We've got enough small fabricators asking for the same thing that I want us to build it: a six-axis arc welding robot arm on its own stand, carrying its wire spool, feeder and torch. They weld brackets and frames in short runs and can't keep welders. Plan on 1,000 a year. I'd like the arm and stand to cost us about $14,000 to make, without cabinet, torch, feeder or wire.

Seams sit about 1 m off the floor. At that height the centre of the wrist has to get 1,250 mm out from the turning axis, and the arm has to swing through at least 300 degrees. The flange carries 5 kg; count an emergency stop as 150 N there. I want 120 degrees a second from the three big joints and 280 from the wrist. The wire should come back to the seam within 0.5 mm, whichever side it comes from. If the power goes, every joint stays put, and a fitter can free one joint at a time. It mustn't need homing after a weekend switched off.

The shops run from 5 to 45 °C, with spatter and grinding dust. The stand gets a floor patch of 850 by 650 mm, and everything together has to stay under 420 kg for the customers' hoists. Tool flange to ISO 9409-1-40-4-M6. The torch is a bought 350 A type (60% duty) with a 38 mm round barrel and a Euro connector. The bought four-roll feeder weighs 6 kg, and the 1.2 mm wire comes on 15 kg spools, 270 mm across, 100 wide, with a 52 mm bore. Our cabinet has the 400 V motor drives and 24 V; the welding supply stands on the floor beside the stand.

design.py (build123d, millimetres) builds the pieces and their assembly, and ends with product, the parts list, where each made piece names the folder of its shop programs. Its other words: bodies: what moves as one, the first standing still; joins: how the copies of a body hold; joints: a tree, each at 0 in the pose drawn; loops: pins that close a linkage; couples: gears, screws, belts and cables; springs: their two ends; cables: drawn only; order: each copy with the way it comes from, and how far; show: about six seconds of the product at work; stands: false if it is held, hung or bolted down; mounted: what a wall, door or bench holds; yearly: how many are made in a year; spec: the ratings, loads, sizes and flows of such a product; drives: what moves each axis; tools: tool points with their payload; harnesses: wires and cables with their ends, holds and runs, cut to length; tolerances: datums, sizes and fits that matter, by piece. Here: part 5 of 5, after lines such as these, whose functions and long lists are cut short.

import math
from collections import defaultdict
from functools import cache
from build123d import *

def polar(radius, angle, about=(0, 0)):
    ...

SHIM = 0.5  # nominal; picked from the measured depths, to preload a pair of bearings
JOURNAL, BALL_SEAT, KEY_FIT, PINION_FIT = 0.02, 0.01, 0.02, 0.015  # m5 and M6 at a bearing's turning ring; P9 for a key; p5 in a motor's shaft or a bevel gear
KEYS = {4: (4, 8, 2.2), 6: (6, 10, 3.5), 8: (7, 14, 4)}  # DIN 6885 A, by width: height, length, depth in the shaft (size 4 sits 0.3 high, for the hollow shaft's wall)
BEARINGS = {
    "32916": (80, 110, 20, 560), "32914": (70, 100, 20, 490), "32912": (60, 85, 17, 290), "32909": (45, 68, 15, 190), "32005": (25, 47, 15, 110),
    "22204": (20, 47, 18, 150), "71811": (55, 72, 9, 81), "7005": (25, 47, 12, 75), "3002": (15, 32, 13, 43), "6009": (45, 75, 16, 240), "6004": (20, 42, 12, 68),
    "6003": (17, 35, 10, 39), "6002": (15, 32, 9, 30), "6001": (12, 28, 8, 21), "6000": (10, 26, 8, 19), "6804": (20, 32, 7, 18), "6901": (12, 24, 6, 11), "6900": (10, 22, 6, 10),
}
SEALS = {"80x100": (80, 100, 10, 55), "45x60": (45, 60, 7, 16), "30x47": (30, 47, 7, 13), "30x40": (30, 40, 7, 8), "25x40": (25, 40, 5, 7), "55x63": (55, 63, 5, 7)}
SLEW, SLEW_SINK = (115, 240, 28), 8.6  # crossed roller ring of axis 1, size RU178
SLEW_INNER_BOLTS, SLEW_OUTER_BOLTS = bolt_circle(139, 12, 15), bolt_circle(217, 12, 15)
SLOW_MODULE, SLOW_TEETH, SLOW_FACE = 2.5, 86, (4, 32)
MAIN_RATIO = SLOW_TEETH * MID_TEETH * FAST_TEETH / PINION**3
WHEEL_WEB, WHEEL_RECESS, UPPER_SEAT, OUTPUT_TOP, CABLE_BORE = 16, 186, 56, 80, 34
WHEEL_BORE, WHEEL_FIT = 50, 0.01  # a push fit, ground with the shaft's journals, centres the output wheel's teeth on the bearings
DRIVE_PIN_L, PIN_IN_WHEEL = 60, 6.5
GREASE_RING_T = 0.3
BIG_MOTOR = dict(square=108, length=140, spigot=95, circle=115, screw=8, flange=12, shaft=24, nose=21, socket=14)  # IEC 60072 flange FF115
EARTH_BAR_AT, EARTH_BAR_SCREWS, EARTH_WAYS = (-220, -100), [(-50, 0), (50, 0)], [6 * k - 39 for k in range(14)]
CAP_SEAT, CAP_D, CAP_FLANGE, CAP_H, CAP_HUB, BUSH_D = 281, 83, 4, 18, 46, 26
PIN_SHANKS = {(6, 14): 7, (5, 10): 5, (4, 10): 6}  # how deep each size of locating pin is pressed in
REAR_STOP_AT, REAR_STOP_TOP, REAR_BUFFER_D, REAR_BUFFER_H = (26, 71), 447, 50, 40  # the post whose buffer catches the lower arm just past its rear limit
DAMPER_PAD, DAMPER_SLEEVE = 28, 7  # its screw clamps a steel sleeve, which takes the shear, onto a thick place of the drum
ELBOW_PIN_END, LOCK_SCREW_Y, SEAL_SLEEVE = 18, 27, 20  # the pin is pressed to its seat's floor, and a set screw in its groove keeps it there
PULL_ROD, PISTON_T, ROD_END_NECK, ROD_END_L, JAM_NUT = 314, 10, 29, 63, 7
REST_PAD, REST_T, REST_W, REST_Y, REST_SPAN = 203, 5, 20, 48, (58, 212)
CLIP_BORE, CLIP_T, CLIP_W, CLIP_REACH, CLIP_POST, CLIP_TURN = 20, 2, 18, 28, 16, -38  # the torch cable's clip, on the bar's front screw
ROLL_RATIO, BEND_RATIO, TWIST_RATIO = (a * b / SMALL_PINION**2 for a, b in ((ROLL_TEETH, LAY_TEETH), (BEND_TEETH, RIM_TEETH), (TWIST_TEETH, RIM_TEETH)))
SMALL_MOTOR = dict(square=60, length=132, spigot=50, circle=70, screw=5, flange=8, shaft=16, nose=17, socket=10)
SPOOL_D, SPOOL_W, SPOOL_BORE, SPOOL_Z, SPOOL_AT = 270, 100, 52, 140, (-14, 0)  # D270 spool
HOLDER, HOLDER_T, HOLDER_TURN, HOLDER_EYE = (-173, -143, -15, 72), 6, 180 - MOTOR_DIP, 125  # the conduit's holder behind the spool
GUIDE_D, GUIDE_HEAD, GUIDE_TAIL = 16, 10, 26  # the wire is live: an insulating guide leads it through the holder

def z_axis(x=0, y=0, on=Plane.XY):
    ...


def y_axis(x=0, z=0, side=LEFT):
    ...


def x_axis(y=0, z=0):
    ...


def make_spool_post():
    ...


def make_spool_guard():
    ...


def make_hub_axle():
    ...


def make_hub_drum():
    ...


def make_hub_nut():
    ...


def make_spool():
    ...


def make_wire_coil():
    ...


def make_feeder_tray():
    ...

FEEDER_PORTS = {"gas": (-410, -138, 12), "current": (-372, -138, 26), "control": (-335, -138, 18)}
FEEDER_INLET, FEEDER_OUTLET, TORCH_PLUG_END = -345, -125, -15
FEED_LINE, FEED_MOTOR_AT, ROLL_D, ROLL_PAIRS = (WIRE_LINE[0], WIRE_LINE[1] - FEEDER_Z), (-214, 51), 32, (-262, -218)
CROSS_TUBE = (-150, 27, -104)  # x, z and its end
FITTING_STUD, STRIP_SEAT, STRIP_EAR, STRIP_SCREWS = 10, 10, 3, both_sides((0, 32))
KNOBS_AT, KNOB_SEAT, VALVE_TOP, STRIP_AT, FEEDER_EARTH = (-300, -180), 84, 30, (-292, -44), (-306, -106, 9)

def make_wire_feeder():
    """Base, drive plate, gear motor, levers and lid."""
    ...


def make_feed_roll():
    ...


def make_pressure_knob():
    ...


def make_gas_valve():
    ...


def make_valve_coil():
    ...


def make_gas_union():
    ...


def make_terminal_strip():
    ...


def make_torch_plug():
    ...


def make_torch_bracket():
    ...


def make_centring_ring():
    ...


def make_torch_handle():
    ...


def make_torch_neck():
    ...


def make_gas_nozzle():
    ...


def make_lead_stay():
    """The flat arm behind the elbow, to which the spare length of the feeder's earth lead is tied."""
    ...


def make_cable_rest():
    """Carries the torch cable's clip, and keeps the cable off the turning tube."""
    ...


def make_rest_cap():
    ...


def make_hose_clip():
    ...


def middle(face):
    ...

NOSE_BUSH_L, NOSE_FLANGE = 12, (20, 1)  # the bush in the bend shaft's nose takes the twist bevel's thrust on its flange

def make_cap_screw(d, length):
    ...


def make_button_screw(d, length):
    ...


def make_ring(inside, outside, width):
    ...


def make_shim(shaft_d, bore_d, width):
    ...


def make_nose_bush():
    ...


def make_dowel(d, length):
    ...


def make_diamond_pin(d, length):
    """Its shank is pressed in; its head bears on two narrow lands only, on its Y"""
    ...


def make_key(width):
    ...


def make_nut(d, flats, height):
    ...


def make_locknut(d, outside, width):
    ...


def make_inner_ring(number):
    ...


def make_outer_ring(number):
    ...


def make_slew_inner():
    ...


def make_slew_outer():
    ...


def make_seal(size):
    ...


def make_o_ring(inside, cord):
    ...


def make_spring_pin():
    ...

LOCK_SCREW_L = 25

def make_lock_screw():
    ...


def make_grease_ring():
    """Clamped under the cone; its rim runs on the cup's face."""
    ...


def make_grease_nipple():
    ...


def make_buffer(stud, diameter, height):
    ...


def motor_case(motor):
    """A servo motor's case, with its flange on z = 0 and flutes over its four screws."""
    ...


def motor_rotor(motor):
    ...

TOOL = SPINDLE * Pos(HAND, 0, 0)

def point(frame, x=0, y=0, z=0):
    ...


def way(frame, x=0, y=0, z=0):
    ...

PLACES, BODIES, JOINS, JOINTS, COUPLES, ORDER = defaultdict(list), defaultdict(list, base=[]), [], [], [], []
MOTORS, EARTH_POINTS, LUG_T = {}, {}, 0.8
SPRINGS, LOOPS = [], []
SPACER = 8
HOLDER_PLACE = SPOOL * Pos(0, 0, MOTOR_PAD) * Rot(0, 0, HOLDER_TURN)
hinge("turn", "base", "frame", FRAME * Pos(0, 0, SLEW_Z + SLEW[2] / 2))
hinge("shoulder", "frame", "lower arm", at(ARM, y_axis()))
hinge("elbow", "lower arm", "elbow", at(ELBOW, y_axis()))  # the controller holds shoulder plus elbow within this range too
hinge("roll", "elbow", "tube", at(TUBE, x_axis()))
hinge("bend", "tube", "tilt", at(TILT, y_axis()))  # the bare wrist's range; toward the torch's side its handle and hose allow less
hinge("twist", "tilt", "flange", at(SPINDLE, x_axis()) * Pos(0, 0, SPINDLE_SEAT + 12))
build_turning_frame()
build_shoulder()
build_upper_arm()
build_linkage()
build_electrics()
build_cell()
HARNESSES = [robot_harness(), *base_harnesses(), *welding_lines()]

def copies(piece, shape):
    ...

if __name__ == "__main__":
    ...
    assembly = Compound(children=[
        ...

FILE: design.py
        *copies("Spool post", make_spool_post()),  # Spool post
        *copies("Spool guard", make_spool_guard()),  # Spool guard
        *copies("Hub axle", make_hub_axle()),  # Hub axle
        *copies("Hub drum", make_hub_drum()),  # Hub drum
        *copies("Spool", make_spool()),  # Spool
        *copies("Wire coil", make_wire_coil()),  # Wire coil
        *copies("Hub nut", make_hub_nut()),  # Hub nut
        *copies("Feeder tray", make_feeder_tray()),  # Feeder tray
        *copies("Wire feeder", make_wire_feeder()),  # Wire feeder
        *copies("Feed roll", make_feed_roll()),  # Feed roll
        *copies("Pressure knob", make_pressure_knob()),  # Pressure knob
        *copies("Gas valve", make_gas_valve()),  # Gas valve
        *copies("Valve coil", make_valve_coil()),  # Valve coil
        *copies("Gas union", make_gas_union()),  # Gas union
        *copies("Terminal strip", make_terminal_strip()),  # Terminal strip
        *copies("Hose clip", make_hose_clip()),  # Hose clip
        *copies("Rest cap", make_rest_cap()),  # Rest cap
        *copies("Diamond pin 4x10", make_diamond_pin(4, 10)),  # Diamond pin 4x10
        *copies("Diamond pin 5x10", make_diamond_pin(5, 10)),  # Diamond pin 5x10
        *copies("Diamond pin 6x14", make_diamond_pin(6, 14)),  # Diamond pin 6x14
        *copies("Cable rest", make_cable_rest()),  # Cable rest
        *copies("Lead stay", make_lead_stay()),  # Lead stay
        *copies("Torch plug", make_torch_plug()),  # Torch plug
        *copies("Centring ring", make_centring_ring()),  # Centring ring
        *copies("Torch bracket", make_torch_bracket()),  # Torch bracket
        *copies("Torch handle", make_torch_handle()),  # Torch handle
        *copies("Torch neck", make_torch_neck()),  # Torch neck
        *copies("Gas nozzle", make_gas_nozzle()),  # Gas nozzle
        *copies("Bearing 6000 inner", make_inner_ring("6000")),  # Bearing 6000 inner
        *copies("Bearing 6000 outer", make_outer_ring("6000")),  # Bearing 6000 outer
        *copies("Bearing 6001 inner", make_inner_ring("6001")),  # Bearing 6001 inner
        *copies("Bearing 6001 outer", make_outer_ring("6001")),  # Bearing 6001 outer
        *copies("Bearing 6002 inner", make_inner_ring("6002")),  # Bearing 6002 inner
        *copies("Bearing 6002 outer", make_outer_ring("6002")),  # Bearing 6002 outer
        *copies("Bearing 6004 inner", make_inner_ring("6004")),  # Bearing 6004 inner
        *copies("Bearing 6004 outer", make_outer_ring("6004")),  # Bearing 6004 outer
        *copies("Bearing 6009 inner", make_inner_ring("6009")),  # Bearing 6009 inner
        *copies("Bearing 6009 outer", make_outer_ring("6009")),  # Bearing 6009 outer
        *copies("Bearing 3002 inner", make_inner_ring("3002")),  # Bearing 3002 inner
        *copies("Bearing 3002 outer", make_outer_ring("3002")),  # Bearing 3002 outer
        *copies("Bearing 6003 inner", make_inner_ring("6003")),  # Bearing 6003 inner
        *copies("Bearing 6003 outer", make_outer_ring("6003")),  # Bearing 6003 outer
        *copies("Bearing 6900 inner", make_inner_ring("6900")),  # Bearing 6900 inner
        *copies("Bearing 6900 outer", make_outer_ring("6900")),  # Bearing 6900 outer
        *copies("Bearing 7005 inner", make_inner_ring("7005")),  # Bearing 7005 inner
        *copies("Bearing 7005 outer", make_outer_ring("7005")),  # Bearing 7005 outer
        *copies("Bearing 6804 inner", make_inner_ring("6804")),  # Bearing 6804 inner
        *copies("Bearing 6804 outer", make_outer_ring("6804")),  # Bearing 6804 outer
        *copies("Bearing 6901 inner", make_inner_ring("6901")),  # Bearing 6901 inner
        *copies("Bearing 6901 outer", make_outer_ring("6901")),  # Bearing 6901 outer
        *copies("Bearing 22204 inner", make_inner_ring("22204")),  # Bearing 22204 inner
        *copies("Bearing 22204 outer", make_outer_ring("22204")),  # Bearing 22204 outer
        *copies("Bearing 32005 inner", make_inner_ring("32005")),  # Bearing 32005 inner
        *copies("Bearing 32005 outer", make_outer_ring("32005")),  # Bearing 32005 outer
        *copies("Bearing 32909 inner", make_inner_ring("32909")),  # Bearing 32909 inner
        *copies("Bearing 32909 outer", make_outer_ring("32909")),  # Bearing 32909 outer
        *copies("Bearing 32912 inner", make_inner_ring("32912")),  # Bearing 32912 inner
        *copies("Bearing 32912 outer", make_outer_ring("32912")),  # Bearing 32912 outer
        *copies("Bearing 32914 inner", make_inner_ring("32914")),  # Bearing 32914 inner
        *copies("Bearing 32914 outer", make_outer_ring("32914")),  # Bearing 32914 outer
        *copies("Bearing 32916 inner", make_inner_ring("32916")),  # Bearing 32916 inner
        *copies("Bearing 32916 outer", make_outer_ring("32916")),  # Bearing 32916 outer
        *copies("Bearing 71811 inner", make_inner_ring("71811")),  # Bearing 71811 inner
        *copies("Bearing 71811 outer", make_outer_ring("71811")),  # Bearing 71811 outer
        *copies("Bonded seal", make_ring(10.7, 16, 1.5)),  # Bonded seal
        *copies("Bonded seal M8", make_ring(8.7, 13, 1)),  # Bonded seal M8
        *copies("Bush 12x14", make_nose_bush()),  # Bush 12x14
        *copies("Bush 20x23", make_ring(20.06, 23, 30)),  # Bush 20x23
        *copies("Button screw M4x10", make_button_screw(4, 10)),  # Button screw M4x10
        *copies("Button screw M4x25", make_button_screw(4, 25)),  # Button screw M4x25
        *copies("Button screw M5x12", make_button_screw(5, 12)),  # Button screw M5x12
        *copies("Button screw M6x10", make_button_screw(6, 10)),  # Button screw M6x10
        *copies("Dowel 4x10", make_dowel(4, 10)),  # Dowel 4x10
        *copies("Dowel 5x10", make_dowel(5, 10)),  # Dowel 5x10
        *copies("Dowel 6x14", make_dowel(6, 14)),  # Dowel 6x14
        *copies("Elbow buffer", make_buffer(12, 26, 20)),  # Elbow buffer
        *copies("Shoulder buffer", make_buffer(10, REAR_BUFFER_D, REAR_BUFFER_H)),  # Shoulder buffer
        *copies("Grease nipple", make_grease_nipple()),  # Grease nipple
        *copies("Grease ring", make_grease_ring()),  # Grease ring
        *copies("Key 4", make_key(4)),  # Key 4
        *copies("Key 6", make_key(6)),  # Key 6
        *copies("Key 8", make_key(8)),  # Key 8
        *copies("Large motor", motor_case(BIG_MOTOR)),  # Large motor
        *copies("Large motor rotor", motor_rotor(BIG_MOTOR)),  # Large motor rotor
        *copies("Lock screw", make_lock_screw()),  # Lock screw
        *copies("Locknut KM4", make_locknut(20, 32, 6)),  # Locknut KM4
        *copies("Locknut KM5", make_locknut(25, 38, 7)),  # Locknut KM5
        *copies("Locknut KM11", make_locknut(55, 75, 11)),  # Locknut KM11
        *copies("Nut M12", make_nut(12, 18, 10.8)),  # Nut M12
        *copies("O-ring 45x2.5", make_o_ring(45, 2.5)),  # O-ring 45x2.5
        *copies("O-ring 90x2.5", make_o_ring(90, 2.5)),  # O-ring 90x2.5
        *copies("Screw M3x5", make_cap_screw(3, 5)),  # Screw M3x5
        *copies("Screw M3x8", make_cap_screw(3, 8)),  # Screw M3x8
        *copies("Screw M3x10", make_cap_screw(3, 10)),  # Screw M3x10
        *copies("Screw M4x6", make_cap_screw(4, 6)),  # Screw M4x6
        *copies("Screw M4x8", make_cap_screw(4, 8)),  # Screw M4x8
        *copies("Screw M4x10", make_cap_screw(4, 10)),  # Screw M4x10
        *copies("Screw M4x25", make_cap_screw(4, 25)),  # Screw M4x25
        *copies("Screw M5x6", make_cap_screw(5, 6)),  # Screw M5x6
        *copies("Screw M5x10", make_cap_screw(5, 10)),  # Screw M5x10
        *copies("Screw M5x16", make_cap_screw(5, 16)),  # Screw M5x16
        *copies("Screw M5x20", make_cap_screw(5, 20)),  # Screw M5x20
        *copies("Screw M6x10", make_cap_screw(6, 10)),  # Screw M6x10
        *copies("Screw M6x20", make_cap_screw(6, 20)),  # Screw M6x20
        *copies("Screw M6x25", make_cap_screw(6, 25)),  # Screw M6x25
        *copies("Screw M6x35", make_cap_screw(6, 35)),  # Screw M6x35
        *copies("Screw M6x80", make_cap_screw(6, 80)),  # Screw M6x80
        *copies("Screw M8x16", make_cap_screw(8, 16)),  # Screw M8x16
        *copies("Screw M8x20", make_cap_screw(8, 20)),  # Screw M8x20
        *copies("Screw M8x25", make_cap_screw(8, 25)),  # Screw M8x25
        *copies("Screw M8x35", make_cap_screw(8, 35)),  # Screw M8x35
        *copies("Screw M8x40", make_cap_screw(8, 40)),  # Screw M8x40
        *copies("Screw M8x70", make_cap_screw(8, 70)),  # Screw M8x70
        *copies("Screw M10x25", make_cap_screw(10, 25)),  # Screw M10x25
        *copies("Screw M10x35", make_cap_screw(10, 35)),  # Screw M10x35
        *copies("Screw M16x60", make_cap_screw(16, 60)),  # Screw M16x60
        *copies("Seal 25x40", make_seal("25x40")),  # Seal 25x40
        *copies("Seal 30x40", make_seal("30x40")),  # Seal 30x40
        *copies("Seal 30x47", make_seal("30x47")),  # Seal 30x47
        *copies("Seal 55x63", make_seal("55x63")),  # Seal 55x63
        *copies("Seal 45x60", make_seal("45x60")),  # Seal 45x60
        *copies("Seal 80x100", make_seal("80x100")),  # Seal 80x100
        *copies("Seal sleeve", make_ring(25, 30, SEAL_SLEEVE)),  # Seal sleeve
        *copies("Shim 10x13x0.5", make_shim(10, 13, 0.5)),  # Shim 10x13x0.5
        *copies("Shim 12x16x1", make_shim(12, 16, 1)),  # Shim 12x16x1
        *copies("Shim 12x18x0.8", make_shim(12, 18, 0.8)),  # Shim 12x18x0.8
        *copies("Shim 12x20x3", make_shim(12, 20, 3)),  # Shim 12x20x3
        *copies("Shim 20x24x0.8", make_shim(20, 24, 0.8)),  # Shim 20x24x0.8
        *copies("Shim 12x16x0.5", make_shim(12, 16, 0.5)),  # Shim 12x16x0.5
        *copies("Shim 17x24x1", make_shim(17, 24, 1)),  # Shim 17x24x1
        *copies("Shim 20x26x0.5", make_shim(20, 26, 0.5)),  # Shim 20x26x0.5
        *copies("Shim 25x31x0.2", make_shim(25, 31, SHIM - GREASE_RING_T)),  # Shim 25x31x0.2
        *copies("Shim 25x31x0.5", make_shim(25, 31, 0.5)),  # Shim 25x31x0.5
        *copies("Shim 42x47x0.5", make_shim(42, 47, SHIM)),  # Shim 42x47x0.5
        *copies("Shim 45x52x0.5", make_shim(45, 52, 0.5)),  # Shim 45x52x0.5
        *copies("Shim 55x60x0.5", make_shim(55, 60, 0.5)),  # Shim 55x60x0.5
        *copies("Sleeve 8x16x7", make_shim(8, 16, DAMPER_SLEEVE)),  # Sleeve 8x16x7
        *copies("Sleeve 8x16x16", make_shim(8, 16, CLIP_POST)),  # Sleeve 8x16x16
        *copies("Sleeve 12x16x6", make_shim(12, 16, 6)),  # Sleeve 12x16x6
        *copies("Sleeve 12x16x14", make_shim(12, 16, 14)),  # Sleeve 12x16x14
        *copies("Sleeve 17x22x5", make_shim(17, 22, 5)),  # Sleeve 17x22x5
        *copies("Slewing ring inner", make_slew_inner()),  # Slewing ring inner
        *copies("Slewing ring outer", make_slew_outer()),  # Slewing ring outer
        *copies("Small motor", motor_case(SMALL_MOTOR)),  # Small motor
        *copies("Small motor rotor", motor_rotor(SMALL_MOTOR)),  # Small motor rotor
        *copies("Spacer", make_nut(3, 5.5, SPACER)),  # Spacer
        *copies("Spring pin", make_spring_pin()),  # Spring pin
        *copies("Thin nut M14", make_nut(14, 21, JAM_NUT)),  # Thin nut M14
        *copies("Washer M6", make_ring(6.4, 12, 1.6)),  # Washer M6
        *copies("Washer M8", make_ring(8.4, 16, 1.6)),  # Washer M8
        *copies("Washer M16", make_ring(17, 30, 3)),  # Washer M16
        *copies("Wide washer", make_ring(8.4, 24, 2)),  # Wide washer
    ])


# ---------------------------------------------------------------- product

ORANGE, GREY, STEEL, BLACK = "#f0621c paint", "#8d9498 paint", "steel", "blackened steel"

IRON, CAST_ALUMINIUM, ALUMINIUM, GEAR_STEEL = "ductile iron", "aluminium A356", "aluminium 6061-T6", "case-hardening steel 16MnCr5"
ALLOY_STEEL, PLATE, SHEET = "alloy steel 42CrMo4", "mild steel S235", "steel DC01"
MADE = [
    (PLATE, GREY, ["Pedestal top", "Pedestal foot", "Pedestal side", "Pedestal end"]),
    (PLATE, ORANGE, ["Lifting ear", "Spring can", "Connector plate", "Battery hatch"]),
    (PLATE, "zinc steel", ["Cable rest", "Lead stay", "Belly plate"]),
    ("structural steel S355", STEEL, ["Membrane"]),
    (SHEET, "black paint", ["Spool guard"]),
    (PLATE, "black paint", ["Conduit holder"]),
    (IRON, ORANGE, ["Case floor", "Frame", "Left housing", "Right housing", "Crank", "Parallel rod", "Tilt housing"]),
    (CAST_ALUMINIUM, ORANGE, ["Base", "Gear cover", "Lower arm", "Elbow housing", "Arm tube", "Wrist housing", "Wrist cover"]),
    (CAST_ALUMINIUM, "aluminium", ["Torch bracket"]),
    (ALUMINIUM, ORANGE, ["Motor plate", "Can cap", "Can foot", "Guide cap"]),
    (ALUMINIUM, "aluminium", ["Spool post", "Spring plate"]),
    ("aluminium 5052-H32", "aluminium", ["Feeder tray"]),
    (GEAR_STEEL, STEEL, ["Output wheel", "Slow layshaft", "Middle wheel", "Fast layshaft", "Input wheel", "Motor pinion", "Roll wheel", "Roll layshaft", "Lay wheel",
                         "Bend wheel", "Twist wheel", "Roll pinion", "Bend pinion", "Twist pinion", "Bend bevel", "Cross bevel", "Small bevel", "Bend cross shaft", "Twist cross shaft", "Idler",
                         "Tilt wheel", "Free wheel", "Spindle bevel"]),
    (ALLOY_STEEL, STEEL, ["Output shaft", "Tube shaft", "Rod pin", "Anchor pin", "Elbow pin", "Idler pin", "Trunnion", "Tool flange"]),
    (ALLOY_STEEL, BLACK, ["Eye bush"]),
    ("steel C45", STEEL, ["Clamp ring", "Seal retainer", "Centring ring", "Slow bush", "Roll bush", "Bearing carrier"]),
    ("steel C45", ORANGE, ["Stop pin"]),
    ("hardened shaft steel", STEEL, ["Pull rod", "Bend shaft", "Twist shaft"]),
    ("spring steel", STEEL, ["Balancing coil"]),
    ("rubber NBR", "black rubber", ["Damper", "Hood grommet", "Hatch gasket"]),
    ("PA6", "black plastic", ["Cable guide"]),
    ("PC-ABS V0", "#3c3a46 plastic", ["Motor hood"]),
    ("FR4", "green plastic", ["Measuring board", "Brake board"]),
]
PIECES = {name: {"folder": name.lower().replace(" ", "_"), "material": material, "finish": finish} for material, finish, names in MADE for name in names}


def thread(male, d, pitch, z0, z1, spot=(0, 0), on=Plane.XY):
    return {"male": male, "d": d, "pitch": pitch, "from": point(on.location, *spot, z0), "to": point(on.location, *spot, z1)}


def buy(name, bought, material, finish, grams, *threads):
    PIECES[name] = {"bought": bought, "material": material, "finish": finish, "grams": grams, **({"threads": list(threads)} if threads else {})}


STANDARDS = {"Screw": "ISO4762", "Button screw": "ISO7380", "Dowel": "ISO2338", "Washer": "ISO7089", "Nut": "ISO4032", "Thin nut": "ISO4035", "O-ring": "ORING"}
for name in PLACES:
    kind, _, size = name.rpartition(" ")
    if kind in STANDARDS:
        PIECES[name] = {"bought": f"{STANDARDS[kind]} {size}"}
    elif kind in ("Shim", "Sleeve"):
        d, outside, width = map(float, size.split("x"))
        buy(name, f"{'shim ring' if kind == 'Shim' else 'spacer sleeve'} {size}", "steel", STEEL, round(0.0062 * (outside**2 - d**2) * width, 1))
for name in ("Screw M8x16", "Screw M8x25", "Screw M8x35"):
    PIECES[name]["finish"] = "zinc steel"  # zinc flake coated, as they stand in the open on tray, motors, rod pins and damper
for number, (d, outside, width, grams) in BEARINGS.items():
    kinds = {"32": "taper roller", "30": "double-row angular contact ball", "2": "sealed spherical roller", "7": "angular contact ball", "6": "sealed ball"}
    kind = next(f"{words} bearing" for series, words in kinds.items() if number.startswith(series))
    buy(f"Bearing {number} inner", f"{kind} {number}, {d}x{outside}x{width}", "steel", STEEL, 0.35 * grams)
    buy(f"Bearing {number} outer", f"{kind} {number}, {d}x{outside}x{width}", "steel", STEEL, 0.65 * grams)
for size, (d, outside, width, grams) in SEALS.items():
    buy(f"Seal {size}", f"radial shaft lip seal {size}x{width}", "rubber NBR", "black rubber", grams)
for width, (height, length, _) in KEYS.items():
    buy(f"Key {width}", f"parallel key DIN 6885 A {width}x{height}x{length}", "steel", STEEL, round(0.007 * width * height * length, 1))
LARGE = "AC servo motor 1.3 kW, 4 Nm, 3000 rpm, 400 V 3.2 A, with shaft seal, resolver and 24 V spring brake"
SMALL = "AC servo motor 0.3 kW, 0.95 Nm, 3000 rpm, 400 V 1 A, with shaft seal, resolver and 24 V spring brake"
SLEWING_RING, ROD_END, HUB = "sealed crossed roller bearing RU178, 115x240x28, outer ring tapped M8", "rod end bearing SA15, M14", "spool hub with friction brake and nut"
SPOOL_OF_WIRE, TORCH = "D270 spool with 15 kg of 1.2 mm welding wire", "robot MIG welding torch 350 A, air cooled"
buy("Large motor", LARGE, "aluminium", ORANGE, 5200)
buy("Large motor rotor", LARGE, "steel", STEEL, 1400)
buy("Small motor", SMALL, "aluminium", "black paint", 1300)
buy("Small motor rotor", SMALL, "steel", STEEL, 400)
buy("Slewing ring inner", SLEWING_RING, "steel", STEEL, 2700)
buy("Slewing ring outer", SLEWING_RING, "steel", STEEL, 4100, *[thread(False, 8, 1.25, 0, SLEW[2], spot) for spot in SLEW_OUTER_BOLTS])
buy("Rod end", ROD_END, "steel", "zinc steel", 115, thread(True, 14, 2, 21, ROD_END_L))
buy("Rod end ball", ROD_END, "steel", STEEL, 20)
buy("Bush 20x23", "PTFE-lined plain bush 20x23x30", "bronze", "bronze", 23)
buy("Bush 12x14", f"PTFE-lined flanged bush 12x14x{NOSE_BUSH_L}, flange {NOSE_FLANGE[0]}x{NOSE_FLANGE[1]}", "bronze", "bronze", 5)
buy("Locknut KM4", "bearing locknut KM4, M20x1", "steel", STEEL, 19, thread(False, 20, 1, 0, 6))
buy("Locknut KM5", "bearing locknut KM5, M25x1.5", "steel", STEEL, 25, thread(False, 25, 1.5, 0, 7))
buy("Locknut KM11", "bearing locknut KM11, M55x2", "steel", STEEL, 160, thread(False, 55, 2, 0, 11))
buy("Oil plug", "sealing screw plug DIN 908 M10x1", "steel", "zinc steel", 7, thread(True, 10, 1, 0, -7))
buy("Bonded seal", "bonded sealing washer 10.7x16x1.5", "steel", "zinc steel", 1)
buy("Bonded seal M8", "bonded sealing washer 8.7x13x1", "steel", "zinc steel", 0.5)
buy("Wide washer", "wide washer ISO 7093, 8.4x24x2", "steel", "zinc steel", 6)
buy("Spring pin", f"heavy slotted spring pin ISO 8752 8x{DRIVE_PIN_L}", "spring steel", BLACK, 14)
buy("Lock screw", f"set screw with dog point ISO 4028 M8x{LOCK_SCREW_L}", "steel", BLACK, 7, thread(True, 8, 1.25, 0, 4 - LOCK_SCREW_L))
buy("Seal sleeve", f"hardened and ground inner ring IR 25x30x{SEAL_SLEEVE}", "steel", STEEL, 33)
buy("Grease ring", "Nilos grease retaining ring 32005 XAV", "steel", "zinc steel", 3)
buy("Grease nipple", "grease nipple DIN 71412 A M6", "steel", "zinc steel", 3, thread(True, 6, 1, 0, -5))
buy("Earth bar", f"earth terminal bar, {len(EARTH_WAYS)} ways to 6 mm2", "brass", "brass", 70)
buy("Cable bush", f"slit sealing grommet for a {BUSH_D} mm hole and a 16 mm cable", "rubber NBR", "black rubber", 5)
buy("Button boot", "push-in sealing boot for a 7 mm hole", "silicone", "black rubber", 0.3)
buy("Sealing cap", "gearbox sealing end cap 32x7", "rubber NBR", "black rubber", 7)
buy("Elbow buffer", "steel stop pin M12 with a polyurethane sleeve 26x20", "TPU", "#e0a91c plastic", 65, thread(True, 12, 1.75, 0, -24))
buy("Shoulder buffer", f"polyurethane buffer {REAR_BUFFER_D}x{REAR_BUFFER_H}, 90 Shore A, with M10 stud", "TPU", "black plastic", 120, thread(True, 10, 1.5, 0, -20))
buy("Wire guide", "insulating wire inlet guide M16x1.5, with ceramic trumpet and conduit coupling", "PA6", "black plastic", 15, thread(True, GUIDE_D, 1.5, 0, GUIDE_TAIL - 8))
buy("Guide nut", "polyamide locknut M16x1.5", "PA6", "black plastic", 1.5, thread(False, GUIDE_D, 1.5, 0, 5))
buy("Hose clip", f"rubber-lined cable clip DIN 3016, {CLIP_BORE} mm, for M8", "steel", "black rubber", 25)
buy("Rest cap", f"push-on end cap for flat bar {REST_W}x{REST_T}", "rubber EPDM", "black rubber", 3)
for (d, length), grams in zip(PIN_SHANKS, (2.6, 1.3, 0.8)):
    buy(f"Diamond pin {d}x{length}", f"diamond locating pin {d}x{length}, hardened and ground", "steel", STEEL, grams)
buy("Tie mount", "screw-on cable tie mount for M6", "PA6", "black plastic", 2)
buy("Spacer", "hexagon spacer M3x8, tapped through", "brass", "brass", 1.3, thread(False, 3, 0.5, 0, SPACER))
buy("Panel socket", "heavy-duty bulkhead connector, size 10B, 18 poles and leading earth contact, 500 V 16 A", "aluminium", "grey paint", 140)
buy("Signal socket", "heavy-duty bulkhead connector, size 6B, 24 poles and leading earth contact, 10 A", "aluminium", "grey paint", 115)
buy("Battery", "lithium back-up battery pack 3.6 V 17 Ah, with fuse, protection diode and JST XH socket", "ABS", "blue plastic", 120)
buy("Hub axle", HUB, "steel", "zinc steel", 330, thread(True, 16, 2, -10, -30))
buy("Hub drum", HUB, "PA6", "grey plastic", 190, thread(True, 48, 2, SPOOL_W, SPOOL_W + 8))
buy("Hub nut", HUB, "PA6", "light grey plastic", 20, thread(False, 48, 2, SPOOL_W, SPOOL_W + 8))
buy("Spool", SPOOL_OF_WIRE, "PS", "white plastic", 700)
buy("Wire coil", SPOOL_OF_WIRE, "steel", "copper", 15000)
FEEDER_UNIT = "four-roll wire feeder 42 V 100 W with gas valve and insulating base"
buy("Feed roll", FEEDER_UNIT, "steel", STEEL, 100)
buy("Pressure knob", FEEDER_UNIT, "PA6", "#4a5068 plastic", 20, thread(False, 8, 1.25, 0, FITTING_STUD + 2))
buy("Gas valve", FEEDER_UNIT, "brass", "brass", 110, thread(True, 10, 1, 4, 4 - FITTING_STUD), thread(True, 10, 1, VALVE_TOP, VALVE_TOP + FITTING_STUD))
buy("Valve coil", FEEDER_UNIT, "PA6", "black plastic", 70, thread(False, 10, 1, 0, FITTING_STUD + 2))
buy("Gas union", FEEDER_UNIT, "brass", "brass", 45, thread(False, 10, 1, 0, FITTING_STUD + 1))
buy("Terminal strip", FEEDER_UNIT, "PA6", "#3c3a42 plastic", 35)
buy("Wire feeder", FEEDER_UNIT, "aluminium", "aluminium", 5300,
    thread(True, 36, 2, FEEDER_OUTLET, FEEDER_OUTLET + 12, on=x_axis(*FEED_LINE)), thread(False, 10, 1, 4, 3 - FITTING_STUD, FEEDER_PORTS["gas"][:2]),
    thread(True, 10, 1, CROSS_TUBE[2], CROSS_TUBE[2] - FITTING_STUD, on=y_axis(*CROSS_TUBE[:2])),
    *[thread(True, 8, 1.25, KNOB_SEAT, KNOB_SEAT + FITTING_STUD, (x, FEED_LINE[0])) for x in KNOBS_AT],
    *[thread(False, 4, 0.7, STRIP_SEAT, 1, spot, z_axis(*STRIP_AT)) for spot in STRIP_SCREWS])
buy("Torch plug", "Euro central torch connector with kink guard", "PA6", "#3c3a42 plastic", 250, thread(False, 36, 2, FEEDER_OUTLET, FEEDER_OUTLET + 13))
buy("Torch handle", TORCH, "PA6", "#3a363c plastic", 600)
buy("Torch neck", TORCH, "copper", "black paint", 300)
buy("Gas nozzle", TORCH, "copper", "chrome", 150)


def drive(axis, motor_torque, peak_share, ratio, speed, **more):
    """Torques at the joint: the motor's, times the ratio, at 90% efficiency; the drive limits the peak to what the gears bear."""
    rated = round(motor_torque * ratio * 0.9)
    return {"joint": axis, "by": MOTORS[axis], "rated": rated, "peak": round(rated * peak_share), "speed": speed, "brake": True, **more}


WHEEL_SEATING = [40, 0, SLOW_FACE[0]]  # where the output wheel lies on its shaft's collar
IN_WHEEL, ON_WHEEL_SEAT = ([d / 2, 0, middle((SLOW_FACE[0], WHEEL_WEB))] for d in (WHEEL_BORE, WHEEL_BORE - WHEEL_FIT))
WELDING_WIRE = [polar(SPOOL_D / 2 - 6.4, 199), (middle(HOLDER), HOLDER[3])]  # from the coil into the guide


def move(seconds, **angles):
    return {"move": angles, "seconds": seconds}


product = {
    "name": "Six-axis arc welding robot",
    "yearly": 1000,
    "pieces": PIECES,
    "bodies": dict(BODIES),
    "joins": JOINS,
    "joints": JOINTS,
    "loops": LOOPS,
    "couples": COUPLES,
    "springs": SPRINGS,
    "drives": [
        drive("turn", 4, 2, MAIN_RATIO, 120),
        drive("shoulder", 4, 2, MAIN_RATIO, 120),
        drive("elbow", 4, 2, MAIN_RATIO, 120, **{"with": "shoulder"}),
        drive("roll", 0.95, 2, ROLL_RATIO, 280),
        drive("bend", 0.95, 1.5, BEND_RATIO, 280, **{"with": "roll"}),
        drive("twist", 0.6, 1.5, TWIST_RATIO, 280, **{"with": "bend"}),  # held under the motor's torque, for the last bevel pair; it turns with the roll too
    ],
    "tools": [{"on": "Tool flange-1", "at": point(TOOL), "payload_kg": 5}],
    "tolerances": {
        "Output wheel": {"general": "ISO 2768-mK", "datums": [WHEEL_SEATING, IN_WHEEL], "features": [{"at": IN_WHEEL, "size": "H5"}]},
        "Output shaft": {"general": "ISO 2768-mK", "datums": [WHEEL_SEATING, [40 + JOURNAL / 2, 0, -10]], "features": [{"at": ON_WHEEL_SEAT, "size": "js5", "position": 0.01}]},
    },
    "harnesses": HARNESSES,
    "cables": [{"d": 1.2, "finish": "copper", "through": [["frame", point(HOLDER_PLACE, *spot, HOLDER_EYE), way(HOLDER_PLACE, -0.3, 1)] for spot in WELDING_WIRE]}],  # the welding wire
    "order": ORDER,
    "show": [
        move(1.5, turn=8, shoulder=3, elbow=-3, bend=4),
        move(1.2, turn=50, shoulder=-25, elbow=-25, roll=42, bend=50, twist=40),
        move(1.2, turn=100, shoulder=28, elbow=-28, roll=60, bend=70, twist=90),
        move(1.5, turn=85, shoulder=32, elbow=-34, roll=48, bend=72, twist=70),
        move(1.8, turn=-75, shoulder=-10, elbow=-50, roll=90, bend=45, twist=-60),
        move(1.3, turn=0, shoulder=0, elbow=0, roll=0, bend=0, twist=0),
    ],
    "stands": False,
    "mounted": ["Pedestal foot-1"],
    "spec": {
        "grams": 369000,
        "volts": 24,  # for boards and brakes; the motors get 400 V from their drives
        "mates": [["Tool flange-1", "PCD 40"]],
        "loads": [{"on": "Tool flange-1", "newtons": 150, "way": [0, 0, -1], "at": point(TOOL)}],  # the payload in an emergency stop
    },
}
